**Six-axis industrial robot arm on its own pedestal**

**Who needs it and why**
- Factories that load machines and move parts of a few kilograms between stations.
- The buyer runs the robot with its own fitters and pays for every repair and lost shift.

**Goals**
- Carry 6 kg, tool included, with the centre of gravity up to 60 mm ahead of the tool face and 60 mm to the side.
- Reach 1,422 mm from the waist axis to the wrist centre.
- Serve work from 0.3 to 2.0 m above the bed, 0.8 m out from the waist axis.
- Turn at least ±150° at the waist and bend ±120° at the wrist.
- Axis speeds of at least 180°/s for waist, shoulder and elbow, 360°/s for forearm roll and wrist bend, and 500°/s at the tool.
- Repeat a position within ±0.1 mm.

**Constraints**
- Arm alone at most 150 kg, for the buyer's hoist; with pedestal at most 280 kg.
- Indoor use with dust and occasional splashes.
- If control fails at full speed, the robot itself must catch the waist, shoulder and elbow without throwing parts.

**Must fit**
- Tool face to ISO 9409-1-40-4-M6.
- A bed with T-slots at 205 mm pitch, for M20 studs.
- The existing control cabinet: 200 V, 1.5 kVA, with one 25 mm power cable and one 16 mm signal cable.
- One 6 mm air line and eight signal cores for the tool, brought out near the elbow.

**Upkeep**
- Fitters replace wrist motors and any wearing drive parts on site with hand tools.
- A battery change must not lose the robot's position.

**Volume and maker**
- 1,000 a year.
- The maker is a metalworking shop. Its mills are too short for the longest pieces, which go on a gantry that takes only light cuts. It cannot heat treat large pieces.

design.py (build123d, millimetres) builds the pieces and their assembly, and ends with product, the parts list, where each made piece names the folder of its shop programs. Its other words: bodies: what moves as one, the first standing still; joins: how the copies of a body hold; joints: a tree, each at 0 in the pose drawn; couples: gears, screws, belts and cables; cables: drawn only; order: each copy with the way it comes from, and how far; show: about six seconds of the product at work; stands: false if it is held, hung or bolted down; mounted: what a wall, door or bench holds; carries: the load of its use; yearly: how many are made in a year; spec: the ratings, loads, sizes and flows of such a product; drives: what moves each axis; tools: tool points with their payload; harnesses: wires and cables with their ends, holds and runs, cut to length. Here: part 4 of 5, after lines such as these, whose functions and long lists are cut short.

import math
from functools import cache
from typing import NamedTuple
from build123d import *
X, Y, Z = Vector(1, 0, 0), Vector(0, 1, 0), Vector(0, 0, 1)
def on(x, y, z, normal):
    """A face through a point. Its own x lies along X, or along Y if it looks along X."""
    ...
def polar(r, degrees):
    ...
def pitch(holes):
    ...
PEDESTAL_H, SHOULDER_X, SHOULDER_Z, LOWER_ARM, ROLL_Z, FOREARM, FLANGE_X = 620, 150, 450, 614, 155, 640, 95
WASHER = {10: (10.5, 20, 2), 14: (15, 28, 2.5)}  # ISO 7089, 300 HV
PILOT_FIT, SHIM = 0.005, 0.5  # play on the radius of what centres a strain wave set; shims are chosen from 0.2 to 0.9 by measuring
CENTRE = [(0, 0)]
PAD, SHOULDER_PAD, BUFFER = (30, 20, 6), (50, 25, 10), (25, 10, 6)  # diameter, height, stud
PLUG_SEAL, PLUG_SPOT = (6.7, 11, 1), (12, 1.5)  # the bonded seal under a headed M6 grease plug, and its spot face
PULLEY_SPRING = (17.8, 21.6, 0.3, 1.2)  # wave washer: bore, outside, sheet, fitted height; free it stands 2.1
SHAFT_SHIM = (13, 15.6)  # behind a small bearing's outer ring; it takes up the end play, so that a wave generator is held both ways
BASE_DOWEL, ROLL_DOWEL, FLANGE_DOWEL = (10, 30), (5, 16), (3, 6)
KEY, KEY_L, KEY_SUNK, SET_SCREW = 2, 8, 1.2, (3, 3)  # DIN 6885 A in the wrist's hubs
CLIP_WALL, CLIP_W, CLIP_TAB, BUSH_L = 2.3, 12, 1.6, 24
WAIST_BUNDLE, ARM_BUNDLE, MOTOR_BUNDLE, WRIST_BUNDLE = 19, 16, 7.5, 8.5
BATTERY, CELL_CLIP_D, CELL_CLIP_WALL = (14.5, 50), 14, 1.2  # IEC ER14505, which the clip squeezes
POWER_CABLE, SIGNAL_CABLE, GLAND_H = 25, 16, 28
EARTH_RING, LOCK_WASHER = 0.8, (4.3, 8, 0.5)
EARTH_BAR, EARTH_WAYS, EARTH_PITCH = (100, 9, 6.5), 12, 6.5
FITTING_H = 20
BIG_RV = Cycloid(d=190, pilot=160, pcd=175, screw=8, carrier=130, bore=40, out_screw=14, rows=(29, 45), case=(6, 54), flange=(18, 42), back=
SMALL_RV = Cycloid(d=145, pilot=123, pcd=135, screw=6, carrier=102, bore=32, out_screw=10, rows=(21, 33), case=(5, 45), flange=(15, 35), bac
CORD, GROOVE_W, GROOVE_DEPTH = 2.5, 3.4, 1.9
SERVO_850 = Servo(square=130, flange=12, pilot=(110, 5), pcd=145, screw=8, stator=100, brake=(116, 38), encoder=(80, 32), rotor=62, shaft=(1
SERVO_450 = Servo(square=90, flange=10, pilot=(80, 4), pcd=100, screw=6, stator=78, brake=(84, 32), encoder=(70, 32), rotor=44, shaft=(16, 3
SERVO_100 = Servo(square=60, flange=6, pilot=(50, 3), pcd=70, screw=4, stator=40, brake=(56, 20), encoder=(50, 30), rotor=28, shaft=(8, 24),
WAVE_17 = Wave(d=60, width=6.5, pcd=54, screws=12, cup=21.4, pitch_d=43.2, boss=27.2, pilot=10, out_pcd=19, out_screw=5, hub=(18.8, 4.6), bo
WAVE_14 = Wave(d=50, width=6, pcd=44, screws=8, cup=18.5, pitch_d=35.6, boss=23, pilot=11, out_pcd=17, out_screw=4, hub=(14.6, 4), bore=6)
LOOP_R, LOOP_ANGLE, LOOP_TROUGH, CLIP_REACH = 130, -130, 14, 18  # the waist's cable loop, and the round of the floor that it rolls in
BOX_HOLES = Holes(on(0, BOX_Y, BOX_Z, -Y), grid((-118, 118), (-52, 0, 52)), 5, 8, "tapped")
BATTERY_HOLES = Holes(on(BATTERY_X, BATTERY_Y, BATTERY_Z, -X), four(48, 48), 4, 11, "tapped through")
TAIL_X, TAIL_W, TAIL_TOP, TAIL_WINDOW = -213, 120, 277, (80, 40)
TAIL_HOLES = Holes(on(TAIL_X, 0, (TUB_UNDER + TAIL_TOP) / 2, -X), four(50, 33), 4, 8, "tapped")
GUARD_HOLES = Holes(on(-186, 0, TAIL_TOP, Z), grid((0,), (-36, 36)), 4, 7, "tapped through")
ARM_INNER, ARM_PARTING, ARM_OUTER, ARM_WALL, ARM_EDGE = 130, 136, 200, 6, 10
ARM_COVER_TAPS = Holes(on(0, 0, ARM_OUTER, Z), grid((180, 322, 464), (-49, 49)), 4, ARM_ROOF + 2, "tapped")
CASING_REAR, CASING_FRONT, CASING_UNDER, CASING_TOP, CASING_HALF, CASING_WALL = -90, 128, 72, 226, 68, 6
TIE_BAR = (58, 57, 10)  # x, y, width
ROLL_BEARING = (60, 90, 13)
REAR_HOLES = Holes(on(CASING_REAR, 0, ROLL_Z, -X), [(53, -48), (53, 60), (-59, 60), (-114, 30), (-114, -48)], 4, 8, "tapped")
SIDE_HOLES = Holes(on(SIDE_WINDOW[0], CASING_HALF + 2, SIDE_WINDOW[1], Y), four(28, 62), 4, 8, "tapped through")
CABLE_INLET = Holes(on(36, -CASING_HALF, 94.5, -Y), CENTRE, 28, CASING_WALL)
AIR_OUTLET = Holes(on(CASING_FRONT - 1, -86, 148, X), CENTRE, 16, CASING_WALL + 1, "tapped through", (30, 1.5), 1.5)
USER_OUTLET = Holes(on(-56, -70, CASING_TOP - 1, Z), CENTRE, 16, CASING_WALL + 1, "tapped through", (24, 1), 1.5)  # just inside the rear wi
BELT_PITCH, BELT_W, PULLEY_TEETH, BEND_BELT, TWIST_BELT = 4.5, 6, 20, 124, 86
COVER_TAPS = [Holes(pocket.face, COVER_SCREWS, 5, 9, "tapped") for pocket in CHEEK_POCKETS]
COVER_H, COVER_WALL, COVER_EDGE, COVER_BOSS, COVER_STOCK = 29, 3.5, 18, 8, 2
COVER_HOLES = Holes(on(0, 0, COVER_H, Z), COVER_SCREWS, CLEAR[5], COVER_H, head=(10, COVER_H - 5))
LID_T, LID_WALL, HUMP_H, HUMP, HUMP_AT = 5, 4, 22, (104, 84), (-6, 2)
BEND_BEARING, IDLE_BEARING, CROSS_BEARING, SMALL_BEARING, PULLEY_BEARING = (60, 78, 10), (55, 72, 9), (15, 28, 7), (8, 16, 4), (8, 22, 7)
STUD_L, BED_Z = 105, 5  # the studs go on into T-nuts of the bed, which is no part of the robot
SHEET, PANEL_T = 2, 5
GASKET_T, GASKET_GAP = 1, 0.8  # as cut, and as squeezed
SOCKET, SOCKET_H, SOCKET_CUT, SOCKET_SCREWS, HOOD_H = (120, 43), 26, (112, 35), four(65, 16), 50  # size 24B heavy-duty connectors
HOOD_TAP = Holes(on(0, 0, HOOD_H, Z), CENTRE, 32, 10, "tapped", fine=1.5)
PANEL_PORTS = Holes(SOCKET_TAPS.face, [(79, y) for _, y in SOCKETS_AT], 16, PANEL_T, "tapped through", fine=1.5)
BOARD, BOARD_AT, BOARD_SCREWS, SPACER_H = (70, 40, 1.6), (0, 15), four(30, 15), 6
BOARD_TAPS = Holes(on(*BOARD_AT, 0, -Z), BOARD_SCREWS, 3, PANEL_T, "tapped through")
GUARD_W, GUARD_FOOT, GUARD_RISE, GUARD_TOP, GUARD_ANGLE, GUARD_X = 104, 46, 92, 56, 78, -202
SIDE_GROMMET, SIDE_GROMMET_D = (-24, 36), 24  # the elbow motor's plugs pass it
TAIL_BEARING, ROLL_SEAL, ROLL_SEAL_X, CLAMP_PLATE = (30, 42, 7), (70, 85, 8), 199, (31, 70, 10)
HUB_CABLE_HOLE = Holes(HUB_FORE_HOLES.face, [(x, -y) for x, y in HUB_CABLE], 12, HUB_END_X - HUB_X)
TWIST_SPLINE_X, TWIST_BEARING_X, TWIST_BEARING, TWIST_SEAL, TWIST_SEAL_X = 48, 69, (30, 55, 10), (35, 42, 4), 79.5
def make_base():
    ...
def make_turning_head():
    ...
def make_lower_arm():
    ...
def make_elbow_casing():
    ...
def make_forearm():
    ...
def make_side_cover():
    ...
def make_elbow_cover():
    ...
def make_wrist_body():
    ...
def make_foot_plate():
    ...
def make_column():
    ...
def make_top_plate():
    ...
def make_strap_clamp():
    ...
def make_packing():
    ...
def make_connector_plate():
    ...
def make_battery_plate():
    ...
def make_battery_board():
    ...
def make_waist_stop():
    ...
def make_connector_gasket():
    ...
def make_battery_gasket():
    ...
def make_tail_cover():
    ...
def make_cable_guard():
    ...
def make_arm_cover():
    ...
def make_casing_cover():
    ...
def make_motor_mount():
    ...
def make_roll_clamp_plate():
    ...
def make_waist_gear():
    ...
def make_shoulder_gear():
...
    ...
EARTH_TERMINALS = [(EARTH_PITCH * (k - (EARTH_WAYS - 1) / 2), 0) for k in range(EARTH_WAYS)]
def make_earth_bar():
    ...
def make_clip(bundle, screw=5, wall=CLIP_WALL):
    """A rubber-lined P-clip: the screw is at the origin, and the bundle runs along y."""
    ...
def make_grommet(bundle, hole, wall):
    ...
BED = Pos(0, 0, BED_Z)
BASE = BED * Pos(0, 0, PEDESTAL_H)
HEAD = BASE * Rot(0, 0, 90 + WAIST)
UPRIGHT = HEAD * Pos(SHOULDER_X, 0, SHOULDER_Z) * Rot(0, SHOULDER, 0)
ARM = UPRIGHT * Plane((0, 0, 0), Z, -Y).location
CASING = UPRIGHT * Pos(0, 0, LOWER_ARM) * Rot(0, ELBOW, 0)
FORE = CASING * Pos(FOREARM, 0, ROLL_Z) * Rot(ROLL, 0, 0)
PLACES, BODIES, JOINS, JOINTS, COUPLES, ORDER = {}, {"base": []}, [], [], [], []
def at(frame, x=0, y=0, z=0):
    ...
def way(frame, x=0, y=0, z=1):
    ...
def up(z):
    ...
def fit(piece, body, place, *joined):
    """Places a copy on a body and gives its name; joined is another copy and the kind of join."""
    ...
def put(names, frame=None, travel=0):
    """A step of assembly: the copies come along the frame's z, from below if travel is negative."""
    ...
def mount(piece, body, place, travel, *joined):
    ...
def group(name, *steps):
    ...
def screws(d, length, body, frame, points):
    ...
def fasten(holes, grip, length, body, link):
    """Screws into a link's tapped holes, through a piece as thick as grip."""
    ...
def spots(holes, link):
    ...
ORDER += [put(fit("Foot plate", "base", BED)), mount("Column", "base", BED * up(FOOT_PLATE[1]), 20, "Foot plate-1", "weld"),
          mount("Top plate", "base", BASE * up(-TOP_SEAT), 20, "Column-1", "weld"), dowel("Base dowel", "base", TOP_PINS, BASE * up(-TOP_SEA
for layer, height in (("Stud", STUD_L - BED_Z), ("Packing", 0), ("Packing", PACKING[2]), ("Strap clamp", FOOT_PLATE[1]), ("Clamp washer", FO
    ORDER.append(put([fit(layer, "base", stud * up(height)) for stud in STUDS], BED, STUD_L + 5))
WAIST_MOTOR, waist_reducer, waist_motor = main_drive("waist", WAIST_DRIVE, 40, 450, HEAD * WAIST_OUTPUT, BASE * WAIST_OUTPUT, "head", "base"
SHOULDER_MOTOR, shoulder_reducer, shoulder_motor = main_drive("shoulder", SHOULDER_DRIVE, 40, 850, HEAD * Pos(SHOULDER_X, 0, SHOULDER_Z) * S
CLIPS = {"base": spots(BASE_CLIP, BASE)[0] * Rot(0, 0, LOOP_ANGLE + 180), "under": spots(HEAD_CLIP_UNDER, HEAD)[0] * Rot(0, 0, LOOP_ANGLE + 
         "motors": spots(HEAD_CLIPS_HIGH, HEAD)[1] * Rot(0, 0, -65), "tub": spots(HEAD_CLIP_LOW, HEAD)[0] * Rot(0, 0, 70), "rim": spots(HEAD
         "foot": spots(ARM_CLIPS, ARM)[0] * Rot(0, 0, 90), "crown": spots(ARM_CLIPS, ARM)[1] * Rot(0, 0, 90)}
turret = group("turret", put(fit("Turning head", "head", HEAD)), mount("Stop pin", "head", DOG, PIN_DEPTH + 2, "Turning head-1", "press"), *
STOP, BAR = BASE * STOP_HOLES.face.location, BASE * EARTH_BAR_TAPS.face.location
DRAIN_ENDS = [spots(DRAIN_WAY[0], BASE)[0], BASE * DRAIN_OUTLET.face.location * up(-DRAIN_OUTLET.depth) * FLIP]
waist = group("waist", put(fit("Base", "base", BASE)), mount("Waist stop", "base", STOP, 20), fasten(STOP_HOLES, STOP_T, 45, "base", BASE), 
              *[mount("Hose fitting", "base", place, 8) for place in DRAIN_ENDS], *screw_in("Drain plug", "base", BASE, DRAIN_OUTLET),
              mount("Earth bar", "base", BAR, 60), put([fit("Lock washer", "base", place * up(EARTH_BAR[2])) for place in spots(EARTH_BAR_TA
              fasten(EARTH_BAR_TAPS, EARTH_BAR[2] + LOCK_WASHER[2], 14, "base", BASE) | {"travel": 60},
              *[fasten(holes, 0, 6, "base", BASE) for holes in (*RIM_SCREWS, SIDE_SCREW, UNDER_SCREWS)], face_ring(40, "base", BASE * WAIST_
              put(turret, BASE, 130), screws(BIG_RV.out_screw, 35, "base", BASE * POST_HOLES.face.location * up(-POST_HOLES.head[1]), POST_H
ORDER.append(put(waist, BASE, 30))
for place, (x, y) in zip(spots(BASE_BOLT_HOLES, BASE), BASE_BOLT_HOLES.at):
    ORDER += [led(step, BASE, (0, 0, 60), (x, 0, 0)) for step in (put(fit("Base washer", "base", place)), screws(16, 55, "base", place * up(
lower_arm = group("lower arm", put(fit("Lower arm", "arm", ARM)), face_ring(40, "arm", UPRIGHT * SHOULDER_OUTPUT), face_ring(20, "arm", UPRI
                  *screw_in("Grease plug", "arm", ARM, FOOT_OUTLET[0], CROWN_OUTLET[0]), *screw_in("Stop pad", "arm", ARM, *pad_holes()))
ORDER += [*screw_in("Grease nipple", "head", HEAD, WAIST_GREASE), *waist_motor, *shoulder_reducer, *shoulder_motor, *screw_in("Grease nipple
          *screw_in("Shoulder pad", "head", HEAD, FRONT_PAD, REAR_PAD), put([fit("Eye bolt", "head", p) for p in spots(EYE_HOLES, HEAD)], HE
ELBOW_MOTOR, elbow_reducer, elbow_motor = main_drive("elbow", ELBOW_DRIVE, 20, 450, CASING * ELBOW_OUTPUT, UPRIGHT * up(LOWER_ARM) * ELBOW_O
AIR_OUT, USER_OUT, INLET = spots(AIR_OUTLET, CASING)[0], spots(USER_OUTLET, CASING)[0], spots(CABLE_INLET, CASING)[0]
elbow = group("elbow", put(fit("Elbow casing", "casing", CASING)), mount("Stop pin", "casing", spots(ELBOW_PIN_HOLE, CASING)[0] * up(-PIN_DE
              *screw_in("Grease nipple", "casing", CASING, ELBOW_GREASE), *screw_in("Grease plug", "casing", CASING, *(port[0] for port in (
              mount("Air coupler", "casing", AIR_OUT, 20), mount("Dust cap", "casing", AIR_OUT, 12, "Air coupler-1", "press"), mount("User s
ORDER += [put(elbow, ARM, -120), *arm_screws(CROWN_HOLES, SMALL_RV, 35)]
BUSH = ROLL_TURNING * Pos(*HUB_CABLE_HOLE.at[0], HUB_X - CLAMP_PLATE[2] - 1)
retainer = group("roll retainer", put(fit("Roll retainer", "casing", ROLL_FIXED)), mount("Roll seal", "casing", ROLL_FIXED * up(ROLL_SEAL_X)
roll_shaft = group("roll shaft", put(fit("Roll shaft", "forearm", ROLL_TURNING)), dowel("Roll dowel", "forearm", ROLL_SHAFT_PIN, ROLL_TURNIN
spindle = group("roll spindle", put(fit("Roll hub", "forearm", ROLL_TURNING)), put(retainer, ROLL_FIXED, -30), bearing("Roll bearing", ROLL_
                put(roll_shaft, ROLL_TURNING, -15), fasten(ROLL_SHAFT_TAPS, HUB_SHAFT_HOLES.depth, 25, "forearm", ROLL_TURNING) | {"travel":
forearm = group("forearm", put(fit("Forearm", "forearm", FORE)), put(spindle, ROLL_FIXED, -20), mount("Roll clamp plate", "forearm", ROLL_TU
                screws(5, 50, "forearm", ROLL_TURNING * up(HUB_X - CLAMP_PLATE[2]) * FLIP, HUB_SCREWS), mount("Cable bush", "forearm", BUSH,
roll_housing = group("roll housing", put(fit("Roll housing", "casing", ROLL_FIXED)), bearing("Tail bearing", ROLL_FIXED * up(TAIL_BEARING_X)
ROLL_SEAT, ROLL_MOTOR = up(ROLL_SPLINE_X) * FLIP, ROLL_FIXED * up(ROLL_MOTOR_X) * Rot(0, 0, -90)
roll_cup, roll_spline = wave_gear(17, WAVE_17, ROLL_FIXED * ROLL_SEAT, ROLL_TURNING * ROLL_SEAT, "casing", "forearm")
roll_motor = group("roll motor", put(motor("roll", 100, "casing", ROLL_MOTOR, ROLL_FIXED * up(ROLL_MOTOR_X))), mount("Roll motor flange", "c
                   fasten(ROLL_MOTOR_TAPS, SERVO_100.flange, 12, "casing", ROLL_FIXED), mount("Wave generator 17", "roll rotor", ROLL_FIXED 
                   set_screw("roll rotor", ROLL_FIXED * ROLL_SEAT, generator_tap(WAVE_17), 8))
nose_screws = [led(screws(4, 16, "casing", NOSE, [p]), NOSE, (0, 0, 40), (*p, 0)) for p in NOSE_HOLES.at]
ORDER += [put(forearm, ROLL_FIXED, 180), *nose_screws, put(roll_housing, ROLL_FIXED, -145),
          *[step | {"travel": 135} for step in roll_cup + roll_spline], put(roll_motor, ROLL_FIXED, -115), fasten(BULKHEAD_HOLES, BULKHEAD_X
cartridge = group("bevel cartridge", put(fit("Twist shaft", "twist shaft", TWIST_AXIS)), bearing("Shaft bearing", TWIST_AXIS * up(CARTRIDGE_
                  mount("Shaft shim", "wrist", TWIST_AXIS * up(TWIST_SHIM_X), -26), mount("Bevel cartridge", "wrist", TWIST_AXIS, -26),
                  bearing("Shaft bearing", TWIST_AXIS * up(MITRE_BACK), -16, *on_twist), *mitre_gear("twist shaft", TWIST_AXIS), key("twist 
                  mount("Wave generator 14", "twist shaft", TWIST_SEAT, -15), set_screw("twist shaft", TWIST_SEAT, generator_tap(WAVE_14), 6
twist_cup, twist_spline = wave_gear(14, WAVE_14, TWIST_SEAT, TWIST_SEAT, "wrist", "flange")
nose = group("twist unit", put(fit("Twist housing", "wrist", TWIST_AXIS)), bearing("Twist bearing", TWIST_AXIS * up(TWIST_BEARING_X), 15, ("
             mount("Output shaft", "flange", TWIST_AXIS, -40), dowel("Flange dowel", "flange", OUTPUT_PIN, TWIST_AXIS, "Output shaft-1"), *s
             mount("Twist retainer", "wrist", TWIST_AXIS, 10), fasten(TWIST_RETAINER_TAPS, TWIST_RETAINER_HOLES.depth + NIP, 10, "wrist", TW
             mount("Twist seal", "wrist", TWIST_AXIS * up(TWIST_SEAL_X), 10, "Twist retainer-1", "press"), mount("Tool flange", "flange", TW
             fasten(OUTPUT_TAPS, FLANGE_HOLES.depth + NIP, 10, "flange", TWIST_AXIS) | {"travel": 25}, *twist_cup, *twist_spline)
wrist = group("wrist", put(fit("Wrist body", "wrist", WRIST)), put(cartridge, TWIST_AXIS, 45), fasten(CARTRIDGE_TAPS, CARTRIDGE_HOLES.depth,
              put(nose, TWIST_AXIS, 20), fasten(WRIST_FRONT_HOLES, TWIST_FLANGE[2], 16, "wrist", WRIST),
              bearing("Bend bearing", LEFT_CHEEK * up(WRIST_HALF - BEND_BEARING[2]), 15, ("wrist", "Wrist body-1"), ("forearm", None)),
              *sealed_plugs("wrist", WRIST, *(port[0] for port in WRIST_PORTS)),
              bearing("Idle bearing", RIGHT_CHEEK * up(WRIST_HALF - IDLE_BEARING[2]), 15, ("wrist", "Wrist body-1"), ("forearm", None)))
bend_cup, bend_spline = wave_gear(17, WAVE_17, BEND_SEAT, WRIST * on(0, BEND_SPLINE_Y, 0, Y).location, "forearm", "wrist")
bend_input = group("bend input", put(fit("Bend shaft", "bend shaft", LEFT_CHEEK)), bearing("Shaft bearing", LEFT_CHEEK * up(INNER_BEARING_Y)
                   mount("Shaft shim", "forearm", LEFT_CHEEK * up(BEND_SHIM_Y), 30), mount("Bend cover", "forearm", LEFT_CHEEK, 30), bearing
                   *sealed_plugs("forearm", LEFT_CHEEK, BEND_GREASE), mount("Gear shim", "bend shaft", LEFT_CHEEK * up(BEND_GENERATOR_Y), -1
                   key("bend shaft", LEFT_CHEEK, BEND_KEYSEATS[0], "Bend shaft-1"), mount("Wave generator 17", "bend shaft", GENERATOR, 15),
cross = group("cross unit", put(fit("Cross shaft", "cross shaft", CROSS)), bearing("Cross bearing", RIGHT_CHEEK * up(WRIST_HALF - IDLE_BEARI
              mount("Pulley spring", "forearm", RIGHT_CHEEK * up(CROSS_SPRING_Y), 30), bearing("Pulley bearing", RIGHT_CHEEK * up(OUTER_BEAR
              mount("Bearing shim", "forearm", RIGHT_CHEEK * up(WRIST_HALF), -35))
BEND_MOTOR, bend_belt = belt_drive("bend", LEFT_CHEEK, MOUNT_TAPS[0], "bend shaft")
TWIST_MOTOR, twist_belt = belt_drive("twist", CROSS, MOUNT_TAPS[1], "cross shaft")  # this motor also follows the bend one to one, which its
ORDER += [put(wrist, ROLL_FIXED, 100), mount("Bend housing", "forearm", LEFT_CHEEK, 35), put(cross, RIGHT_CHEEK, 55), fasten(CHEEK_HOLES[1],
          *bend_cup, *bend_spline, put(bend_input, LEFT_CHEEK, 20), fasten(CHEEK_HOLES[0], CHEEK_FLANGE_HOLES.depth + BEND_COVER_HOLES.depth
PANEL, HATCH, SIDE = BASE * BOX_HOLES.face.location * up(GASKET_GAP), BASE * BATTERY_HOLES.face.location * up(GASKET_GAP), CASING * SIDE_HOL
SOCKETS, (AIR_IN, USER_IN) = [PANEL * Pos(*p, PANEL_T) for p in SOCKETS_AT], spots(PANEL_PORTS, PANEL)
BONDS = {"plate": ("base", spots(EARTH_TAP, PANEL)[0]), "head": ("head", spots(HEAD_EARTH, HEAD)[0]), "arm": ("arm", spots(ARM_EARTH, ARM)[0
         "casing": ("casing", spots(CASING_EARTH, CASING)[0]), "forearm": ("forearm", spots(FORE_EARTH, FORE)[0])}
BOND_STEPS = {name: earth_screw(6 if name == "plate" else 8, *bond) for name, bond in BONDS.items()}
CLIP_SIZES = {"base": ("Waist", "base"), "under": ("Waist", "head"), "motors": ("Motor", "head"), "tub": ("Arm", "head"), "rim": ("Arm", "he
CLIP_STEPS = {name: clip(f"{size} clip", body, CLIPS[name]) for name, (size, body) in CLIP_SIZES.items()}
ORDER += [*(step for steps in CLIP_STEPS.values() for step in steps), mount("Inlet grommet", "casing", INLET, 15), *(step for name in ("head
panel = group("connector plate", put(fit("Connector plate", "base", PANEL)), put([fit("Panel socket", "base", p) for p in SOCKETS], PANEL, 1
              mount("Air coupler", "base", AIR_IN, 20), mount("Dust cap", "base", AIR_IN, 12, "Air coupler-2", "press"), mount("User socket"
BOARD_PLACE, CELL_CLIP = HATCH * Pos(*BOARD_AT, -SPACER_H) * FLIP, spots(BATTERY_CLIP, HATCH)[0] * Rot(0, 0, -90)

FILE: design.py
CELL = CELL_CLIP * on(-CLIP_REACH, 0, CELL_CLIP_D / 2 + CELL_CLIP_WALL, Y).location
hatch = group("battery plate", put(fit("Battery plate", "base", HATCH)),
              put([fit("Spacer", "base", p) for p in spots(BOARD_TAPS, HATCH)], HATCH, -12),
              mount("Battery clip", "base", CELL_CLIP, 10), screws(4, 6, "base", CELL_CLIP * up(CLIP_TAB), CENTRE), mount("Battery", "base", CELL, 40, "Battery clip-1", "clamp"),
              mount("Battery board", "base", BOARD_PLACE, 25), fasten(BOARD_TAPS, SPACER_H + BOARD[2], 12, "base", HATCH))
OUTLET = SIDE * Pos(*SIDE_GROMMET, SHEET)
ORDER += [mount(f"{name} gasket", "base", plate * up(-(GASKET_T + GASKET_GAP) / 2), 10) for name, plate in (("Connector", PANEL), ("Battery", HATCH))]
ORDER += [put(panel, PANEL, 25), fasten(BOX_HOLES, PANEL_T + GASKET_GAP, 12, "base", BASE), put(hatch, HATCH, 30), fasten(BATTERY_HOLES, PANEL_T + GASKET_GAP, 12, "base", BASE),
          mount("Tail cover", "head", HEAD * TAIL_HOLES.face.location, 10), fasten(TAIL_HOLES, SHEET, 8, "head", HEAD),
          mount("Cable guard", "head", HEAD * Pos(GUARD_X, 0, TAIL_TOP), 20), fasten(GUARD_HOLES, SHEET, 8, "head", HEAD),
          mount("Arm cover", "arm", ARM * up(ARM_OUTER), 10), put([fit("Cover screw", "arm", place * up(SHEET)) for place in spots(ARM_COVER_TAPS, ARM)], ARM, 10),
          mount("Casing cover", "casing", SIDE, 10), fasten(SIDE_HOLES, SHEET, 10, "casing", CASING), mount("Outlet grommet", "casing", OUTLET, 10),
          mount("Elbow cover", "casing", CASING * REAR_HOLES.face.location, 25), fasten(REAR_HOLES, LID_T, 12, "casing", CASING)]
for taps in COVER_TAPS:
    ORDER += [mount("Side cover", "forearm", FORE * taps.face.location, 35), fasten(taps, COVER_H - COVER_HOLES.head[1], 12, "forearm", FORE) | {"travel": 40}]
for number, (socket, gland) in enumerate(zip(SOCKETS, ("Power gland", "Signal gland")), 1):
    ORDER += [mount("Hood", "base", socket * up(SOCKET_H), 25, f"Panel socket-{number}", "snap"),  # two levers, drawn closed, lock the hood by its pegs
              mount(gland, "base", socket * up(SOCKET_H + HOOD_H), 15)]  # hood, gland and cable come as one wired lead


# Wiring. Fuses, drives, contactors and the two-channel stop circuit are in the cabinet, which is left out; a stop cuts the phases and drops the brakes.
#   Power socket:  three phases at 200 V for each motor, 5.2, 9, 5.2, 0.9, 0.9 and 0.9 A, three times that at peak; 24 V for each brake, 0.4 A at most
#   Earth:         from the insert's leading PE contact to a bar on the base; from there one wire to each motor, one to each link and one to the connector plate
#   Signal socket: for each encoder one cable with three twisted pairs, 5 V at 0.1 A, data and battery; its screen goes from a pin of the socket to the encoder's frame pin
#   Battery board: 3.6 V, under 1 mA through a diode and 100 ohms, keeps the six encoders' turn counts; its pairs enter the screens just behind the signal socket
#   One air line and one screened user cable with an M12 plug at each end run from the connector plate to the elbow casing.
#   The wrist has a lead of its own, which is laid in the forearm on the bench and plugged in at the casing's side window.
#   The twist motor is plugged through the bend motor's empty window, and the bend motor before it is pushed home.

def hold(frame, point, along, **how):
    return {"at": at(frame, *point), "along": way(frame, *along)} | how


def end(copy, by, frame, point, out, row=(0, 1, 0), **more):
    return {"on": copy, "by": by, "at": at(frame, *point), "out": way(frame, *out), "row": way(frame, *row)} | more


def through(frame, *points):
    return [at(frame, *p) for p in points]


MOTORS = {"waist": (SERVO_450, "450 W encoder-1", WAIST_MOTOR, 5.2, 18), "shoulder": (SERVO_850, "850 W encoder-1", SHOULDER_MOTOR, 9, 16), "elbow": (SERVO_450, "450 W encoder-2", ELBOW_MOTOR, 5.2, 18),
          "roll": (SERVO_100, "100 W encoder-1", ROLL_MOTOR, 0.9, 24), "bend": (SERVO_100, "100 W encoder-2", BEND_MOTOR, 0.9, 24), "twist": (SERVO_100, "100 W encoder-3", TWIST_MOTOR, 0.9, 24)}
INSERT_PINS = [(x, y) for x in range(-45, 46, 9) for y in (-9, -3, 3, 9)]
POWER_PINS, SIGNAL_PINS = ({str(n): at(socket, *p, -10) for n, p in enumerate(INSERT_PINS[:5 * len(MOTORS)], 1)} for socket in SOCKETS)
INLINE = {"power pair": ("Micro-Fit 2x7", (78, 38, 113)), "signal pair": ("Nano-Fit 2x7", (82, 49, 112))}


def bond(name, out):
    screw = BOND_STEPS[name][1]["put"][0]
    return {f"{name} earth": end(screw, "ring M4", BONDS[name][1], (0, 0, 0), (*out, 0), (0, 0, 1), after=screw)}


def inline(side, other):
    return {name: {"by": plug, "body": "casing", "at": at(CASING, *point), "out": way(CASING, *(side * v for v in (1, -0.7, -0.7))), "row": way(CASING, 0.7, 0, 1), "mates": f"{other}.{name}", "after": "Inlet grommet-1"}
            for name, (plug, point) in INLINE.items()}


ENDS = {
    "power": end("Panel socket-1", "spring", SOCKETS[0], (0, 0, -10), (0, 0, -1), (1, 0, 0), pins=POWER_PINS | {"PE": at(SOCKETS[0], 51, 0, -10)}),
    "signal": end("Panel socket-2", "spring", SOCKETS[1], (0, 0, -10), (0, 0, -1), (1, 0, 0), pins=SIGNAL_PINS),
    "earth": end("Earth bar-1", "ferrule", BAR, (0, EARTH_BAR[1] / 2, EARTH_BAR[2] / 2), (0, 1, 0), (1, 0, 0),
                 pins={str(n): at(BAR, x, EARTH_BAR[1] / 2, EARTH_BAR[2] / 2) for n, (x, _) in enumerate(EARTH_TERMINALS, 1)}),
    **bond("plate", (-1, -0.3)), **bond("head", (-0.4, 1)), **bond("arm", (-1, 0.2)), **bond("casing", (-1, 0)), **inline(1, "Wrist"),
    "board": {"board": "Battery board-1", "ref": "J1"}, "screens": {"by": "strip", "at": at(SOCKETS[1], 0, 0, -62), "along": way(SOCKETS[1])},
    "air in": end("Air coupler-2", "fitting", AIR_IN, (0, 0, -16), (0, 0, -1)), "air out": end("Air coupler-1", "fitting", AIR_OUT, (0, 0, -16), (0, 0, -1)),
    "user in": end("User socket-2", "M12 8", USER_IN, (0, 0, -18), (0, 0, -1)), "user out": end("User socket-1", "M12 8", USER_OUT, (0, 0, -18), (0, 0, -1)),
}
WRIST_ENDS = bond("forearm", (1, -0.5)) | inline(-1, "Arm")
WIRES = [["PE", "power.PE", "earth.1", "2.5 mm2 green-yellow"], ["PE", "earth.2", "plate earth.1", "1.5 mm2 green-yellow"], ["PE", "earth.3", "head earth.1", "AWG16 PTFE green-yellow"],
         ["PE", "earth.4", "arm earth.1", "AWG18 PTFE green-yellow"], ["PE", "earth.5", "casing earth.1", "AWG18 PTFE green-yellow"], ["PE", "earth.6", "power pair.13", "AWG20 PTFE green-yellow"]]
WRIST_WIRES, WRIST_CABLES = [["PE", "power pair.13", "forearm earth.1", "AWG20 PTFE green-yellow"]], []
CABLES = [{"kind": "PU hose 6x4", "d": 6, "from": "air in", "to": "air out"}, {"kind": "4x2x0.14 screened twisted pair robot cable", "d": 4.4, "from": "user in", "to": "user out", "amps": 1}]


def encoder_cable(cores, start, start_pin, finish, finish_pin):
    return {"kind": "3x2x0.14 screened twisted pair robot cable with drain wire", "d": 4, "from": start, "to": finish,
            "cores": [[net, str(start_pin + n), str(finish_pin + n), colour, amps] for n, (net, colour, amps) in enumerate(cores, 1)]}


LAID = "Bend belt-1"
PLUGGED = {"elbow": {"after": "Outlet grommet-1"}, "twist": {"after": "Twist belt-1"}}
for k, (axis, (servo, copy, place, amps, gauge)) in enumerate(MOTORS.items()):
    power, encoder, tag, beyond, second = f"{axis} motor", f"{axis} encoder", k + 1, axis in ("bend", "twist"), axis == "twist"
    for name, mouth, plug in zip((power, encoder), motor_sockets(servo), ("M17 7", "M12 8") if servo.large else ("Micro-Fit 2x3", "Nano-Fit 2x4")):
        (WRIST_ENDS if beyond else ENDS)[name] = end(f"Motor {copy}", plug, place, mouth, (1, 0, 0), fitted_in_place=beyond, keyed="by the length of its lead and a numbered sleeve", **PLUGGED.get(axis, {}))
    phases = [(f"{phase}{tag}", f"power.{5 * k + n}", f"AWG{gauge} PTFE {colour}", amps) for n, phase, colour in ((1, "U", "red"), (2, "V", "white"), (3, "W", "blue"))]
    brake = [(f"BRAKE{tag}{pole}", f"power.{5 * k + n}", f"AWG24 PTFE {colour}", 0.4) for n, pole, colour in ((4, "+", "orange"), (5, "-", "black"))]
    for pin, (net, start, kind, load) in enumerate([*phases, ("PE", f"earth.{6 + tag}", f"AWG{gauge} PTFE green-yellow", 0), *brake], 1):
        parted = f"power pair.{6 * second + pin}"
        WIRES.append([net, start, parted if beyond else f"{power}.{pin}", kind, load])
        WRIST_WIRES += [[net, parted, f"{power}.{pin}", kind, load]] * beyond
    cores = (("+5V", "red", 0.1), ("0V", "black", 0.1), (f"DATA{tag}+", "blue", 0.02), (f"DATA{tag}-", "white", 0.02), ("SCREEN", "clear", 0), ("BAT", "violet", 0.001), ("GND", "grey", 0.001))
    sources = [f"signal.{5 * k + n}" for n in range(1, 6)] + [f"board.{2 * k + n}" for n in (1, 2)]
    WIRES += [[net, source, f"screens.{7 * k + n}", f"AWG26 PTFE {colour}", load] for n, (source, (net, colour, load)) in enumerate(zip(sources, cores), 1)]
    CABLES.append(encoder_cable(cores, "screens", 7 * k, *(("signal pair", 7 * second) if beyond else (encoder, 0))))
    WRIST_CABLES += [encoder_cable(cores, "signal pair", 7 * second, encoder, 0)] * beyond

BUNDLES = {"Waist": WAIST_BUNDLE, "Arm": ARM_BUNDLE, "Motor": MOTOR_BUNDLE}
HOLDS = {
    **{name: hold(CLIPS[name], (-CLIP_REACH, 0, BUNDLES[CLIP_SIZES[name][0]] / 2 + CLIP_WALL), (0, 1, 0), by=steps[0]["put"][0], after=steps[1]["put"][0]) for name, steps in CLIP_STEPS.items()},
    "box": hold(BASE, (-25, -185, 56), (-0.35, 1, 0)),
    "slot": hold(HEAD, (*polar(LOOP_R - 6, 192), 212), (0.15, -0.7, 0.7)),
    "arm fork": hold(ARM, (310, 0, 160), (1, 0, 0)),
    "inlet": hold(INLET, (0, 0, -3), (0, 0, 1), by="Inlet grommet-1"),
    "casing": hold(CASING, (36, -42, 95), (0, 1, 0)),
    "outlet": hold(OUTLET, (0, 0, -1), (0, 0, 1), by="Outlet grommet-1"),
}
WRIST_HOLDS = {"bar": hold(CASING, (TIE_BAR[0], TIE_BAR[1] - WRIST_BUNDLE / 2 - 0.3, ROLL_Z), (0, 0, 1), tie="Elbow casing-1", after=LAID),
               "hub": hold(BUSH, (0, 0, BUSH_L / 2), (0, 0, 1), by="Cable bush-1"), "neck": hold(FORE, (-368, -6, -16), (1, 0, 0))}
WAIST_LOOP = [(*polar(LOOP_R, LOOP_ANGLE - turn), z) for turn, z in ((40, 48), (85, 46), (126, 50), (145, 68), (152, 109), (145, 151), (126, 170), (92, 172))]
SHOULDER_LOOP = [(88, -143, 319), (139, -175, 317), (200, -207, 342), (236, -217, 410), (218, -194, 503), (187, -168, 587), (180, -161, 630)]
ELBOW_LOOP = [(0, -166, 495), (4, -201, 557), (21, -226, 612), (49, -211, 660), (72, -148, 683), (76, -85, 681)]
ROLL_COIL = [(TIE_BAR[0] + 15 * k, *polar(r, 90 * k)) for k, r in enumerate((42, 38, 36, 35, 33, 28), 1)]


def covered(cover, *via):
    return {"via": list(via), "cover": cover}


def motor_leads(axis, start, lengths, *via):
    """A large motor's two leads, each in a sleeve that its plug's gland grips."""
    return [covered("sleeve", start, length, *via, f"{axis} {name}") for name, length in zip(("motor", "encoder"), lengths)]


RUNS = [
    *[[name, length, "box"] for name, length in (("power", 170), ("screens", 85), ("air in", 195), ("user in", 150), ("earth", 135), ("plate earth", 205))],
    ["signal", 60, "screens"], covered("twisted", "board", 115, "screens"),
    ["box", 115, "base"], covered("grey sleeve", "base", 635, *through(BASE, *WAIST_LOOP), "under"),
    covered("grey sleeve", "under", 130, "slot", 130, "tub", 145, at(HEAD, -5, -114, 292), "rim"), ["slot", 75, "head earth"],
    *motor_leads("waist", "slot", (155, 160), at(WAIST_MOTOR, 125, 0, -81)),
    covered("sleeve", "slot", 265, *through(HEAD, (-108, -45, 255), (-95, -10, 285), (-85, 60, 305)), "motors"), *motor_leads("shoulder", "motors", (165, 165)),
    covered("grey sleeve", "rim", 547, *through(HEAD, *SHOULDER_LOOP[1:-1]), "foot"),
    covered("ties", "foot", 69, "arm fork", 99, "crown"), ["arm fork", 75, "arm earth"],
    covered("grey sleeve", "crown", 437, *through(UPRIGHT, *ELBOW_LOOP[:-1]), "inlet"),
    ["inlet", 23, "casing"], ["casing", 55, "casing earth"], covered("sleeve", "casing", 117, at(CASING, 44, 15, 103), "outlet"),
    *motor_leads("elbow", "outlet", (180, 200), *through(CASING, (95, 108, 78))),
    ["casing", 170, *through(CASING, (62, -18, 92), (85, -40, 105), (72, -70, 135), (80, -88, 147)), "air out"],
    ["casing", 335, *through(CASING, (60, -10, 88), (95, -30, 98), (88, -66, 130), (40, -85, 130), (-25, -72, 134)), "user out"],
    *[covered("ties", "casing", length, *through(CASING, (32, 10, 92), (10, 34, 94), (-30, 22, 96), (-65, side, 106)), f"roll {name}") for name, side, length in (("motor", 8, 218), ("encoder", -8, 220))],
    *[covered("ties", "casing", length, *through(CASING, (58, -12, 86), (x, 8, 88)), name) for name, x, length in (("power pair", 90, 135), ("signal pair", 97, 145))],
]
WRIST_RUNS = [
    ["power pair", 52, "bar"], ["signal pair", 48, "bar"], covered("braid", "bar", 415, *through(CASING * up(ROLL_Z), *ROLL_COIL), "hub"),
    ["hub", 88, "neck"], *[["neck", 145, *through(FORE, (-312, 18, 12)), f"bend {name}"] for name in ("motor", "encoder")],
    *[covered("ties", "neck", length, *through(FORE, (-275, y, -31), (-234, y, -33), (-203, y + 14, -26)), f"twist {name}") for name, y, length in (("motor", -14, 220), ("encoder", -22, 240))],
    ["neck", 153, *through(FORE, (-280, -34, -14), (-263, -48, -8)), "forearm earth"],
]
HARNESSES = [
    {"name": "Arm", "after": LAID, "ends": ENDS, "holds": HOLDS, "runs": RUNS, "wires": WIRES, "cables": CABLES},
    {"name": "Wrist", "after": "Cable bush-1", "ends": WRIST_ENDS, "holds": WRIST_HOLDS, "runs": WRIST_RUNS, "wires": WRIST_WIRES, "cables": WRIST_CABLES},
    {"name": "Grease drain", "after": "Hose fitting-2", "holds": {}, "runs": [["post", 103, "wall"]], "cables": [{"kind": "PU hose 8x5", "d": 8, "from": "post", "to": "wall"}],
     "ends": {name: end(f"Hose fitting-{k + 1}", "fitting", DRAIN_ENDS[k], (0, 0, FITTING_H), (0, 0, 1)) for k, name in enumerate(("post", "wall"))}},
    {"name": "Battery lead", "after": "Battery board-1", "holds": {}, "runs": [["cell", 95, "plug"]],
     "ends": {"cell": end("Battery-1", "lead", CELL, (0, 0, BATTERY[1] / 2), (0, 0, 1)), "plug": {"board": "Battery board-1", "ref": "J2"}},
     "wires": [["CELL_A", "cell.1", "plug.1", "AWG26 red", 0.001], ["GND", "cell.2", "plug.2", "AWG26 black", 0.001]]},
]
# The two cables to the cabinet hang from their hoods; they end here at the bed, and their cores are not listed
for k, (name, d, amps, length, points) in enumerate((
        ("Power", POWER_CABLE, 9, 925, [(-20, -520, 736), (70, -600, 715), (190, -630, 635), (255, -635, 510), (275, -635, 350), (268, -635, 190), (235, -635, 30)]),
        ("Signal", SIGNAL_CABLE, 0.1, 815, [(-22, -490, 668), (55, -560, 625), (160, -595, 500), (220, -600, 335), (220, -600, 170), (190, -600, 20)]))):
    HARNESSES.append({"name": f"{name} cable", "holds": {}, "runs": [covered("white ties", "hood", length, *through(BED, *points[:-1]), "cabinet")],
                      "ends": {"hood": end(f"Panel socket-{k + 1}", "heavy-duty", SOCKETS[k], (0, 0, SOCKET_H + HOOD_H + GLAND_H), (0, 0, 1), drawn=f"{name} gland-1"),
                               "cabinet": {"by": "open", "at": at(BED, *points[-1]), "out": [0.6, 0.3, 1]}},
                      "cables": [{"kind": f"black {name.lower()} cable", "d": d, "from": "hood", "to": "cabinet", "amps": amps}]})

SLEEVES = [{"d": 40, "finish": "#76767b fabric", "through": [[body, at(frame, *p)] for body, frame, points in parts for p in points]} for parts in (
    (("head", HEAD, SHOULDER_LOOP[:3]), ("arm", HEAD, SHOULDER_LOOP[3:])), (("arm", UPRIGHT, ELBOW_LOOP[:3]), ("casing", UPRIGHT, ELBOW_LOOP[3:])))]

def copies(name, piece):
    return [place * piece for place in PLACES[name]]


if __name__ == "__main__":
    assembly = Compound(children=[
        *copies("Foot plate", make_foot_plate()),  # Foot plate
        *copies("Column", make_column()),  # Column
        *copies("Top plate", make_top_plate()),  # Top plate
        *copies("Base dowel", make_dowel(*BASE_DOWEL)),  # Base dowel
        *copies("Stud", make_rod(20, -STUD_L, 0)),  # Stud
        *copies("Packing", make_packing()),  # Packing
        *copies("Strap clamp", make_strap_clamp()),  # Strap clamp
        *copies("Clamp washer", make_washer(21, 37, 3)),  # Clamp washer
        *copies("Clamp nut", make_nut()),  # Clamp nut
        *copies("Reducer 40 case", make_reducer_case(BIG_RV)),  # Reducer 40 case
        *copies("Reducer 40 carrier", make_reducer_carrier(BIG_RV)),  # Reducer 40 carrier
        *copies("Reducer 40 seal", make_lip_seal((BIG_RV.carrier, BIG_RV.carrier + 14, 8))),  # Reducer 40 seal
        *copies("Motor 450 W stator", make_motor_stator(SERVO_450)),  # Motor 450 W stator
        *copies("Motor 450 W brake", make_motor_brake(SERVO_450)),  # Motor 450 W brake
        *copies("Motor 450 W encoder", make_motor_encoder(SERVO_450)),  # Motor 450 W encoder
        *copies("Motor 450 W rotor", make_motor_rotor(SERVO_450)),  # Motor 450 W rotor
        *copies("Waist gear", make_waist_gear()),  # Waist gear
        *copies("Reducer 40 crank", make_reducer_crank(BIG_RV)),  # Reducer 40 crank
        *copies("Reducer 40 O-ring", make_o_ring(156, 2.5)),  # Reducer 40 O-ring
        *copies("Motor 850 W stator", make_motor_stator(SERVO_850)),  # Motor 850 W stator
        *copies("Motor 850 W brake", make_motor_brake(SERVO_850)),  # Motor 850 W brake
        *copies("Motor 850 W encoder", make_motor_encoder(SERVO_850)),  # Motor 850 W encoder
        *copies("Motor 850 W rotor", make_motor_rotor(SERVO_850)),  # Motor 850 W rotor
        *copies("Shoulder gear", make_shoulder_gear()),  # Shoulder gear
        *copies("Turning head", make_turning_head()),  # Turning head
        *copies("Stop pin", make_stop_pin()),  # Stop pin
        *copies("Waist clip", make_clip(WAIST_BUNDLE)),  # Waist clip
        *copies("Base", make_base()),  # Base
        *copies("Waist stop", make_waist_stop()),  # Waist stop
        *copies("Waist buffer", make_stop_pad(*BUFFER)),  # Waist buffer
        *copies("Hose fitting", make_hose_fitting()),  # Hose fitting
        *copies("Drain plug", make_set_screw(8, 8)),  # Drain plug
        *copies("Earth bar", make_earth_bar()),  # Earth bar
        *copies("Base washer", make_washer(17, 30, 3)),  # Base washer
        *copies("Grease nipple", make_grease_nipple()),  # Grease nipple
        *copies("Grease plug", make_set_screw(6, 6)),  # Grease plug
        *copies("Motor clip", make_clip(MOTOR_BUNDLE)),  # Motor clip
        *copies("Arm clip", make_clip(ARM_BUNDLE)),  # Arm clip
        *copies("Eye bolt", make_eye_bolt()),  # Eye bolt
        *copies("Lower arm", make_lower_arm()),  # Lower arm
        *copies("Carrier 40 O-ring", make_o_ring(BIG_RV.face_ring, CORD)),  # Carrier 40 O-ring
        *copies("Carrier 20 O-ring", make_o_ring(SMALL_RV.face_ring, CORD)),  # Carrier 20 O-ring
        *copies("Washer M14", make_washer(*WASHER[14])),  # Washer M14
        *copies("Washer M10", make_washer(*WASHER[10])),  # Washer M10
        *copies("Stop pad", make_stop_pad(*PAD)),  # Stop pad
        *copies("Shoulder pad", make_stop_pad(*SHOULDER_PAD)),  # Shoulder pad
        *copies("Reducer 20 case", make_reducer_case(SMALL_RV)),  # Reducer 20 case
        *copies("Reducer 20 carrier", make_reducer_carrier(SMALL_RV)),  # Reducer 20 carrier
        *copies("Reducer 20 seal", make_lip_seal((SMALL_RV.carrier, SMALL_RV.carrier + 14, 8))),  # Reducer 20 seal
        *copies("Elbow gear", make_elbow_gear()),  # Elbow gear
        *copies("Reducer 20 crank", make_reducer_crank(SMALL_RV)),  # Reducer 20 crank
        *copies("Reducer 20 O-ring", make_o_ring(119, 2.5)),  # Reducer 20 O-ring
        *copies("Elbow casing", make_elbow_casing()),  # Elbow casing
        *copies("Air coupler", make_air_coupler()),  # Air coupler
        *copies("Dust cap", make_dust_cap()),  # Dust cap
        *copies("User socket", make_user_socket()),  # User socket
        *copies("Inlet grommet", make_grommet(ARM_BUNDLE, CABLE_INLET.d, CASING_WALL)),  # Inlet grommet
        *copies("Roll retainer", make_roll_retainer()),  # Roll retainer
        *copies("Roll seal", make_lip_seal(ROLL_SEAL)),  # Roll seal
        *copies("Roll hub", make_roll_hub()),  # Roll hub
        *copies("Roll bearing outer ring", make_roller_outer_ring(ROLL_BEARING)),  # Roll bearing outer ring
        *copies("Roll bearing inner ring", make_roller_inner_ring(ROLL_BEARING)),  # Roll bearing inner ring
        *copies("Cable bush", make_washer(WRIST_BUNDLE, HUB_CABLE_HOLE.d + 0.4, BUSH_L)),  # Cable bush
        *copies("Roll shaft", make_roll_shaft()),  # Roll shaft
        *copies("Roll dowel", make_dowel(*ROLL_DOWEL)),  # Roll dowel
        *copies("Forearm", make_forearm()),  # Forearm
        *copies("Roll clamp plate", make_roll_clamp_plate()),  # Roll clamp plate
        *copies("Roll housing", make_roll_housing()),  # Roll housing
        *copies("Tail bearing outer ring", make_outer_ring(TAIL_BEARING)),  # Tail bearing outer ring
        *copies("Tail bearing inner ring", make_inner_ring(TAIL_BEARING)),  # Tail bearing inner ring
        *copies("Flexspline 17", make_flexspline(WAVE_17)),  # Flexspline 17
        *copies("Circular spline 17", make_circular_spline(WAVE_17)),  # Circular spline 17
        *copies("Motor 100 W stator", make_motor_stator(SERVO_100)),  # Motor 100 W stator
        *copies("Motor 100 W brake", make_motor_brake(SERVO_100)),  # Motor 100 W brake
        *copies("Motor 100 W encoder", make_motor_encoder(SERVO_100)),  # Motor 100 W encoder
        *copies("Motor 100 W rotor", make_motor_rotor(SERVO_100)),  # Motor 100 W rotor
        *copies("Roll motor flange", make_roll_motor_flange()),  # Roll motor flange
        *copies("Wave generator 17", make_wave_generator(WAVE_17)),  # Wave generator 17
        *copies("Set screw", make_set_screw(*SET_SCREW)),  # Set screw
        *copies("Key", make_key()),  # Key
        *copies("Bevel cartridge", make_bevel_cartridge()),  # Bevel cartridge
        *copies("Shaft bearing outer ring", make_outer_ring(SMALL_BEARING)),  # Shaft bearing outer ring
        *copies("Shaft bearing inner ring", make_inner_ring(SMALL_BEARING)),  # Shaft bearing inner ring
        *copies("Twist shaft", make_twist_shaft()),  # Twist shaft
        *copies("Mitre gear", make_mitre_gear()),  # Mitre gear
        *copies("Gear shim", make_washer(8.1, 10, SHIM)),  # Gear shim
        *copies("Wave generator 14", make_wave_generator(WAVE_14)),  # Wave generator 14
        *copies("Flexspline 14", make_flexspline(WAVE_14)),  # Flexspline 14
        *copies("Circular spline 14", make_circular_spline(WAVE_14)),  # Circular spline 14
        *copies("Twist housing", make_twist_housing()),  # Twist housing
        *copies("Twist bearing outer ring", make_roller_outer_ring(TWIST_BEARING)),  # Twist bearing outer ring
        *copies("Twist bearing inner ring", make_roller_inner_ring(TWIST_BEARING)),  # Twist bearing inner ring
        *copies("Output shaft", make_output_shaft()),  # Output shaft
        *copies("Twist retainer", make_twist_retainer()),  # Twist retainer
        *copies("Twist seal", make_lip_seal(TWIST_SEAL)),  # Twist seal
        *copies("Tool flange", make_tool_flange()),  # Tool flange
        *copies("Flange dowel", make_dowel(*FLANGE_DOWEL)),  # Flange dowel
        *copies("Wrist body", make_wrist_body()),  # Wrist body
        *copies("Bend bearing outer ring", make_outer_ring(BEND_BEARING)),  # Bend bearing outer ring
        *copies("Bend bearing inner ring", make_inner_ring(BEND_BEARING)),  # Bend bearing inner ring
        *copies("Idle bearing outer ring", make_outer_ring(IDLE_BEARING)),  # Idle bearing outer ring
        *copies("Idle bearing inner ring", make_inner_ring(IDLE_BEARING)),  # Idle bearing inner ring
        *copies("Bearing shim", make_washer(IDLE_BEARING[0] + 0.1, 60, SHIM)),  # Bearing shim
        *copies("Shaft shim", make_washer(*SHAFT_SHIM, SHIM)),  # Shaft shim
        *copies("Pulley spring", make_wave_washer(*PULLEY_SPRING)),  # Pulley spring
        *copies("Plug seal", make_washer(*PLUG_SEAL)),  # Plug seal
        *copies("Plug screw", make_button_screw(6, 6)),  # Plug screw
        *copies("Pulley bearing outer ring", make_outer_ring(PULLEY_BEARING)),  # Pulley bearing outer ring
        *copies("Pulley bearing inner ring", make_inner_ring(PULLEY_BEARING)),  # Pulley bearing inner ring
        *copies("Bend shaft", make_bend_shaft()),  # Bend shaft
        *copies("Bend cover", make_bend_cover()),  # Bend cover
        *copies("Cross housing", make_cross_housing()),  # Cross housing
        *copies("Cross bearing outer ring", make_outer_ring(CROSS_BEARING)),  # Cross bearing outer ring
        *copies("Cross bearing inner ring", make_inner_ring(CROSS_BEARING)),  # Cross bearing inner ring
        *copies("Cross shaft", make_cross_shaft()),  # Cross shaft
        *copies("Pulley", make_pulley()),  # Pulley
        *copies("Motor pulley", make_pulley(outer_flange=False)),  # Motor pulley
        *copies("Motor mount", make_motor_mount()),  # Motor mount
        *copies("Bend belt", make_belt(BEND_BELT)),  # Bend belt
        *copies("Twist belt", make_belt(TWIST_BELT)),  # Twist belt
        *copies("Bend housing", make_bend_housing()),  # Bend housing
        *copies("Lock washer", make_washer(*LOCK_WASHER)),  # Lock washer
        *copies("Connector gasket", make_connector_gasket()),  # Connector gasket
        *copies("Connector plate", make_connector_plate()),  # Connector plate
        *copies("Panel socket", make_panel_socket()),  # Panel socket
        *copies("Battery gasket", make_battery_gasket()),  # Battery gasket
        *copies("Battery plate", make_battery_plate()),  # Battery plate
        *copies("Spacer", make_washer(3.2, 6, SPACER_H)),  # Spacer
        *copies("Battery clip", make_clip(CELL_CLIP_D, 4, CELL_CLIP_WALL)),  # Battery clip
        *copies("Battery", make_rod(BATTERY[0], -BATTERY[1] / 2, BATTERY[1] / 2)),  # Battery
        *copies("Battery board", make_battery_board()),  # Battery board
        *copies("Tail cover", make_tail_cover()),  # Tail cover
        *copies("Cable guard", make_cable_guard()),  # Cable guard
        *copies("Arm cover", make_arm_cover()),  # Arm cover
        *copies("Cover screw", make_button_screw(4, 8)),  # Cover screw
        *copies("Casing cover", make_casing_cover()),  # Casing cover
        *copies("Outlet grommet", make_grommet(MOTOR_BUNDLE, SIDE_GROMMET_D, SHEET)),  # Outlet grommet
        *copies("Elbow cover", make_elbow_cover()),  # Elbow cover
        *copies("Side cover", make_side_cover()),  # Side cover
        *copies("Hood", make_hood()),  # Hood
        *copies("Power gland", make_gland(POWER_CABLE)),  # Power gland
        *copies("Signal gland", make_gland(SIGNAL_CABLE)),  # Signal gland
        *copies("Screw M3x10", make_screw(3, 10)),  # Screw M3x10
        *copies("Screw M3x12", make_screw(3, 12)),  # Screw M3x12
        *copies("Screw M4x6", make_screw(4, 6)),  # Screw M4x6
        *copies("Screw M4x8", make_screw(4, 8)),  # Screw M4x8
        *copies("Screw M4x10", make_screw(4, 10)),  # Screw M4x10
        *copies("Screw M4x12", make_screw(4, 12)),  # Screw M4x12
        *copies("Screw M4x14", make_screw(4, 14)),  # Screw M4x14
        *copies("Screw M4x16", make_screw(4, 16)),  # Screw M4x16
        *copies("Screw M4x30", make_screw(4, 30)),  # Screw M4x30
        *copies("Screw M5x6", make_screw(5, 6)),  # Screw M5x6
        *copies("Screw M5x10", make_screw(5, 10)),  # Screw M5x10
        *copies("Screw M5x12", make_screw(5, 12)),  # Screw M5x12
        *copies("Screw M5x25", make_screw(5, 25)),  # Screw M5x25
        *copies("Screw M5x40", make_screw(5, 40)),  # Screw M5x40
        *copies("Screw M5x45", make_screw(5, 45)),  # Screw M5x45
        *copies("Screw M5x50", make_screw(5, 50)),  # Screw M5x50
        *copies("Screw M6x20", make_screw(6, 20)),  # Screw M6x20
        *copies("Screw M6x30", make_screw(6, 30)),  # Screw M6x30
        *copies("Screw M8x25", make_screw(8, 25)),  # Screw M8x25
        *copies("Screw M8x35", make_screw(8, 35)),  # Screw M8x35
        *copies("Screw M10x35", make_screw(10, 35)),  # Screw M10x35
        *copies("Screw M14x35", make_screw(14, 35)),  # Screw M14x35
        *copies("Screw M14x45", make_screw(14, 45)),  # Screw M14x45
        *copies("Screw M16x45", make_screw(16, 45)),  # Screw M16x45
        *copies("Screw M16x55", make_screw(16, 55)),  # Screw M16x55
    ])

BLUE, BLACK = "#17408f paint", "black paint"


def threads(*patterns):
    """The threads of all holes in tapped hole patterns, in the piece's coordinates."""
    return [{"male": False, "d": h.d, "pitch": pitch(h), "from": at(h.face.location, *p, -h.head[1] if h.head else 0), "to": at(h.face.location, *p, -h.depth)} for h in patterns for p in h.at]


def stud(d, thread_pitch, length):
    return [{"male": True, "d": d, "pitch": thread_pitch, "from": [0, 0, 0], "to": [0, 0, -length]}]


def made(material, finish, pieces):
    return {name: {"folder": name.lower().replace(" ", "_"), "material": material, "finish": finish} | ({"threads": threads(*taps)} if taps else {}) for name, *taps in pieces}


def bought(name, material, finish, grams, thread_list=()):
    return {"bought": name, "material": material, "finish": finish, "grams": grams} | ({"threads": thread_list} if thread_list else {})


PIECES = {
    **made("ductile iron", BLUE, [("Base",), ("Turning head",)]),
    # The foundry delivers these solution treated and aged to T6
    **made("aluminium A356", BLUE, [("Lower arm",), ("Elbow casing", AIR_OUTLET, USER_OUTLET), ("Elbow cover",), ("Forearm",), ("Side cover",), ("Wrist body",)]),
    **made("mild steel S235", BLACK, [("Foot plate",), ("Column",), ("Top plate",)]),
    **made("mild steel S235", "blackened steel", [("Packing",)]),
    **made("structural steel S355", "blackened steel", [("Strap clamp",), ("Waist stop",)]),
    **made("mild steel S235", BLUE, [("Connector plate", PANEL_PORTS), ("Battery plate",)]),
    **made("steel DC01", BLUE, [("Tail cover",), ("Cable guard",), ("Arm cover",), ("Casing cover",)]),
    **made("mild steel S235", "zinc steel", [("Motor mount",)]),
    **made("structural steel S355", "zinc steel", [("Roll clamp plate",)]),
    **made("case-hardening steel 16MnCr5", "steel", [("Waist gear",), ("Shoulder gear",), ("Elbow gear",)]),
    **made("steel C45", "steel", [("Roll shaft",), ("Roll hub",), ("Bend shaft",), ("Cross shaft",), ("Twist shaft",), ("Output shaft",)]),
    **made("steel C45", "blackened steel", [("Tool flange",)]),
    **made("alloy steel 42CrMo4", "blackened steel", [("Stop pin",)]),
    **made("rubber NBR", "black rubber", [("Connector gasket",), ("Battery gasket",)]),
    **made("aluminium 6061-T6", "aluminium", [("Roll motor flange",), ("Roll housing",), ("Bend housing",), ("Bend cover",), ("Cross housing",), ("Bevel cartridge",)]),
    **made("aluminium 6061-T6", BLUE, [("Roll retainer",), ("Twist housing",), ("Twist retainer",)]),
    **made("FR4", "green plastic", [("Battery board",)]),
    **{name: {"bought": "ISO4762 " + name.split()[1], "finish": "blackened steel"} for name in PLACES if name.startswith("Screw")},
    "Set screw": {"bought": "ISO4026 M3x3"},
    "Stud": {"bought": f"ROD M20x{STUD_L}", "finish": "blackened steel"},
    "Clamp nut": {"bought": "ISO4032 M20", "finish": "blackened steel"},
    "Clamp washer": {"bought": "ISO7089 M20", "finish": "blackened steel"},
    "Base washer": {"bought": "ISO7089 M16", "finish": "blackened steel"},
    "Grease plug": {"bought": "ISO4026 M6x6"},
    "Plug screw": {"bought": "ISO7380 M6x6", "finish": "zinc steel"},
    "Cover screw": {"bought": "ISO7380 M4x8", "finish": BLUE},
    "Drain plug": {"bought": "ISO4026 M8x8"},
    **{f"Washer M{d}": {"bought": f"ISO7089 M{d}", "finish": "blackened steel"} for d in WASHER},
    **{name: bought(f"hardened dowel pin {d} m6 x {length}, steel, ISO 8734", "hardened steel, 60 HRC", "blackened steel", grams)
       for name, (d, length), grams in (("Base dowel", BASE_DOWEL, 18), ("Roll dowel", ROLL_DOWEL, 2.4), ("Flange dowel", FLANGE_DOWEL, 0.3))},
    "Key": bought(f"parallel key DIN 6885 A {KEY} x {KEY} x {KEY_L}", "steel C45", "steel", 0.2),
    "Gear shim": bought(f"shim ring 8 x 10 x {SHIM}", "spring steel", "steel", 0.1),
    "Bearing shim": bought(f"shim ring 55 x 60 x {SHIM}", "spring steel", "steel", 1.7),
    "Shaft shim": bought(f"shim ring {SHAFT_SHIM[0]} x {SHAFT_SHIM[1]} x {SHIM} for a 16 mm bearing seat", "spring steel", "steel", 0.2),
    "Pulley spring": bought("wave spring washer for bearing 608, 21.6 x 17.8 x 0.3, 30 N", "spring steel", "bright steel", 0.28) | {"flexible": True},

    "Plug seal": bought("bonded seal M6, 6.7 x 11 x 1, nitrile, 400 bar", "zinc steel", "zinc steel", 0.35),
    "Hose fitting": bought("push-in fitting M8 for 8 mm hose", "brass", "nickel", 16, stud(8, 1.25, 6)),
    "Earth bar": bought(f"brass earth bar 9 x 6.5 with {EARTH_WAYS} screw terminals", "brass", "brass", 45),
    "Spacer": bought("aluminium round spacer M3 x 6, plain, outside 6", "aluminium", "aluminium", 0.3),
    "Lock washer": bought("serrated lock washer DIN 6798 A 4.3", "spring steel", "zinc steel", 0.1),
    "Reducer 40 O-ring": {"bought": "ORING 156x2.5"},
    "Reducer 20 O-ring": {"bought": "ORING 119x2.5"},
    **{f"Carrier {size} O-ring": {"bought": f"ORING {rv.face_ring}x{CORD}"} for size, rv in ((40, BIG_RV), (20, SMALL_RV))},
    "Roll seal": bought("shaft seal 70 x 85 x 8", "rubber NBR", "black rubber", 25),
    "Twist seal": bought("shaft seal 35 x 42 x 4", "rubber NBR", "black rubber", 3),
    "Pulley": bought("timing pulley S4.5M, 20 teeth, 6 mm belt, two flanges, bore 8 with keyway", "aluminium 6061", "aluminium", 17, threads(PULLEY_TAP)),
    "Motor pulley": bought("timing pulley S4.5M, 20 teeth, 6 mm belt, one flange, bore 8 with keyway", "aluminium 6061", "aluminium", 16, threads(PULLEY_TAP)),
    "Bend belt": bought("timing belt S4.5M, 6 wide, endless, 558 long, 124 teeth", "rubber", "black rubber", 9) | {"flexible": True},
    "Twist belt": bought("timing belt S4.5M, 6 wide, endless, 387 long, 86 teeth", "rubber", "black rubber", 6) | {"flexible": True},
    "Mitre gear": bought("mitre bevel gear, module 1.5, 16 teeth, bore 8 with keyway, case hardened and lapped", "alloy steel", "steel", 14, threads(MITRE_TAP)),
    "Grease nipple": bought("grease nipple DIN 71412 M6x1", "steel", "zinc steel", 3, stud(6, 1, 5.5)),
    "Eye bolt": bought("eye bolt DIN 580 M12", "steel", BLUE, 180, stud(12, 1.75, 20.5)),
    "Stop pad": bought("urethane buffer 30 x 20 on a steel M6 stud", "TPU", "#d8cf2a plastic", 24, stud(6, 1, 9)),
    "Shoulder pad": bought("urethane buffer 50 x 25, 95 Shore A, on a steel plate with an M10 stud", "TPU", "black plastic", 95, stud(10, 1.5, 15)),
    "Waist buffer": bought("urethane buffer 25 x 10 on a steel M6 stud", "TPU", "#d8cf2a plastic", 12, stud(6, 1, 9)),
    "Air coupler": bought("bulkhead air coupler M16x1.5 with push-in fitting for 6 mm hose", "brass", "brass", 160, stud(16, 1.5, 8)),
    "Dust cap": bought("dust plug 12 mm", "LDPE", "#a5281e plastic", 2),
    "User socket": bought("M12 bulkhead feed-through, plug to socket, 8 poles, screened, thread M16x1.5", "brass", "nickel", 28, stud(16, 1.5, 7)),
    "Panel socket": bought("heavy-duty bulkhead housing 24B with two locking levers and a 46-pole insert, 500 V 16 A", "aluminium", "grey paint", 290),
    "Hood": bought("heavy-duty hood 24B, top entry M32, with a coded 46-pole insert, 500 V 16 A", "aluminium", "grey paint", 330, threads(HOOD_TAP)),
    "Power gland": bought("brass cable gland M32x1.5 for 18 to 25 mm", "brass", "nickel", 80, stud(32, 1.5, 8)),
    "Signal gland": bought("brass cable gland M32x1.5 for 11 to 21 mm", "brass", "nickel", 90, stud(32, 1.5, 8)),
    "Waist clip": bought(f"cushioned cable clip {WAIST_BUNDLE} mm with a long tab, M5", "steel", "zinc steel", 10),
    "Arm clip": bought(f"cushioned cable clip {ARM_BUNDLE} mm with a long tab, M5", "steel", "zinc steel", 9),
    "Motor clip": bought(f"cushioned cable clip {MOTOR_BUNDLE} mm with a long tab, M5", "steel", "zinc steel", 7),
    "Battery clip": bought(f"P-clip {CELL_CLIP_D} mm, nylon, M4", "PA6", "white plastic", 1.2) | {"flexible": True},
    "Inlet grommet": bought(f"split rubber grommet for a {CABLE_INLET.d} mm hole, bore {ARM_BUNDLE}, 6 mm wall", "rubber", "black rubber", 5),
    "Outlet grommet": bought(f"split rubber grommet for a {SIDE_GROMMET_D} mm hole, bore {MOTOR_BUNDLE}, 2 mm panel", "rubber", "black rubber", 2),
    "Cable bush": bought(f"slit rubber cable bush 12 x {WRIST_BUNDLE} x {BUSH_L}", "rubber", "black rubber", 1.5),
    "Battery": bought("lithium battery pack ER14505 3.6 V 2.4 Ah, not rechargeable, with leads", "steel", "#6a3fa0 plastic", 20),
}
for size, rv, unit, grams in ((40, BIG_RV, "cycloidal reducer size 40, 121 to 1, 412 N m, with angular main bearings", (3300, 5400, 250)),
                              (20, SMALL_RV, "cycloidal reducer size 20, 121 to 1, 167 N m, with angular main bearings", (1600, 2800, 130))):
    PIECES |= {f"Reducer {size} case": bought(unit, "alloy steel", BLUE, grams[0]), f"Reducer {size} carrier": bought(unit, "alloy steel", "steel", grams[1], threads(carrier_taps(rv))),
               f"Reducer {size} crank": bought(unit, "alloy steel", "steel", grams[2]), f"Reducer {size} seal": bought(unit, "rubber NBR", "black rubber", size + 20)}
for watts, servo, rating, grams in ((850, SERVO_850, "5.4 N m, high-speed winding, 9 A, 5000 rpm at most", (4200, 1500, 300, 1500)), (450, SERVO_450, "2.9 N m, high-speed winding, 5.2 A, 5000 rpm at most", (2400, 900, 250, 850)),
                                    (100, SERVO_100, "0.32 N m, 0.9 A, 6000 rpm at most", (470, 200, 80, 150))):
    unit = f"AC servo motor 200 V {watts} W, {rating}, oil-tight, with 24 V spring brake and absolute encoder"
    PIECES |= {f"Motor {watts} W {part}": bought(unit, "steel", BLACK, g) for part, g in zip(("stator", "brake", "encoder"), grams)}
    PIECES[f"Motor {watts} W rotor"] = bought(unit, "steel", "steel", grams[3], threads(shaft_tap(servo)) if servo.large else ())
for size, wave, unit, grams in ((17, WAVE_17, "strain wave gear set, cup type, size 17, 80 to 1, 22 N m, generator with Oldham coupling and keyway", (75, 30, 45)),
                                (14, WAVE_14, "strain wave gear set, high-torque cup type, size 14, 50 to 1, 7 N m, generator with Oldham coupling and keyway", (45, 18, 27))):
    PIECES |= {f"Circular spline {size}": bought(unit, "cast iron", "grey steel", grams[0]), f"Flexspline {size}": bought(unit, "alloy steel", "bright steel", grams[1]),
               f"Wave generator {size}": bought(unit, "bearing steel", "bright steel", grams[2], threads(generator_tap(wave)))}
for name, unit, grams in (("Roll", "crossed roller bearing 60 x 90 x 13, split outer ring, 24.3 kN", (173, 127)), ("Twist", "crossed roller bearing 30 x 55 x 10, split outer ring, 8.36 kN", (72, 48)),
                          ("Bend", "thin section ball bearing 6812, 60 x 78 x 10, with contact seals", (66, 40)), ("Idle", "thin section ball bearing 6811, 55 x 72 x 9, with contact seals", (52, 31)),
                          ("Tail", "thin section ball bearing 6806, 30 x 42 x 7, sealed", (16, 10)), ("Shaft", "ball bearing 8 x 16 x 4, sealed, clearance C3", (2, 1))):
    PIECES |= {f"{name} bearing {side} ring": bought(unit, "bearing steel", "ground steel", g) for side, g in zip(("outer", "inner"), grams)}
PIECES |= {f"{name} bearing {side} ring": {"bought": f"BEARING {size}"} for name, size in (("Cross", 6902), ("Pulley", 608)) for side in ("outer", "inner")}

# Joint, motor, rated and peak torque after the gearing, speed
DRIVES = [("waist", "450 W {}-1", 275, 850, 220), ("shoulder", "850 W {}-1", 412, 1029, 200), ("elbow", "450 W {}-2", 167, 412, 220),
          ("roll", "100 W {}-1", 19, 43, 410), ("bend", "100 W {}-2", 18, 43, 410), ("twist", "100 W {}-3", 7, 23, 610)]
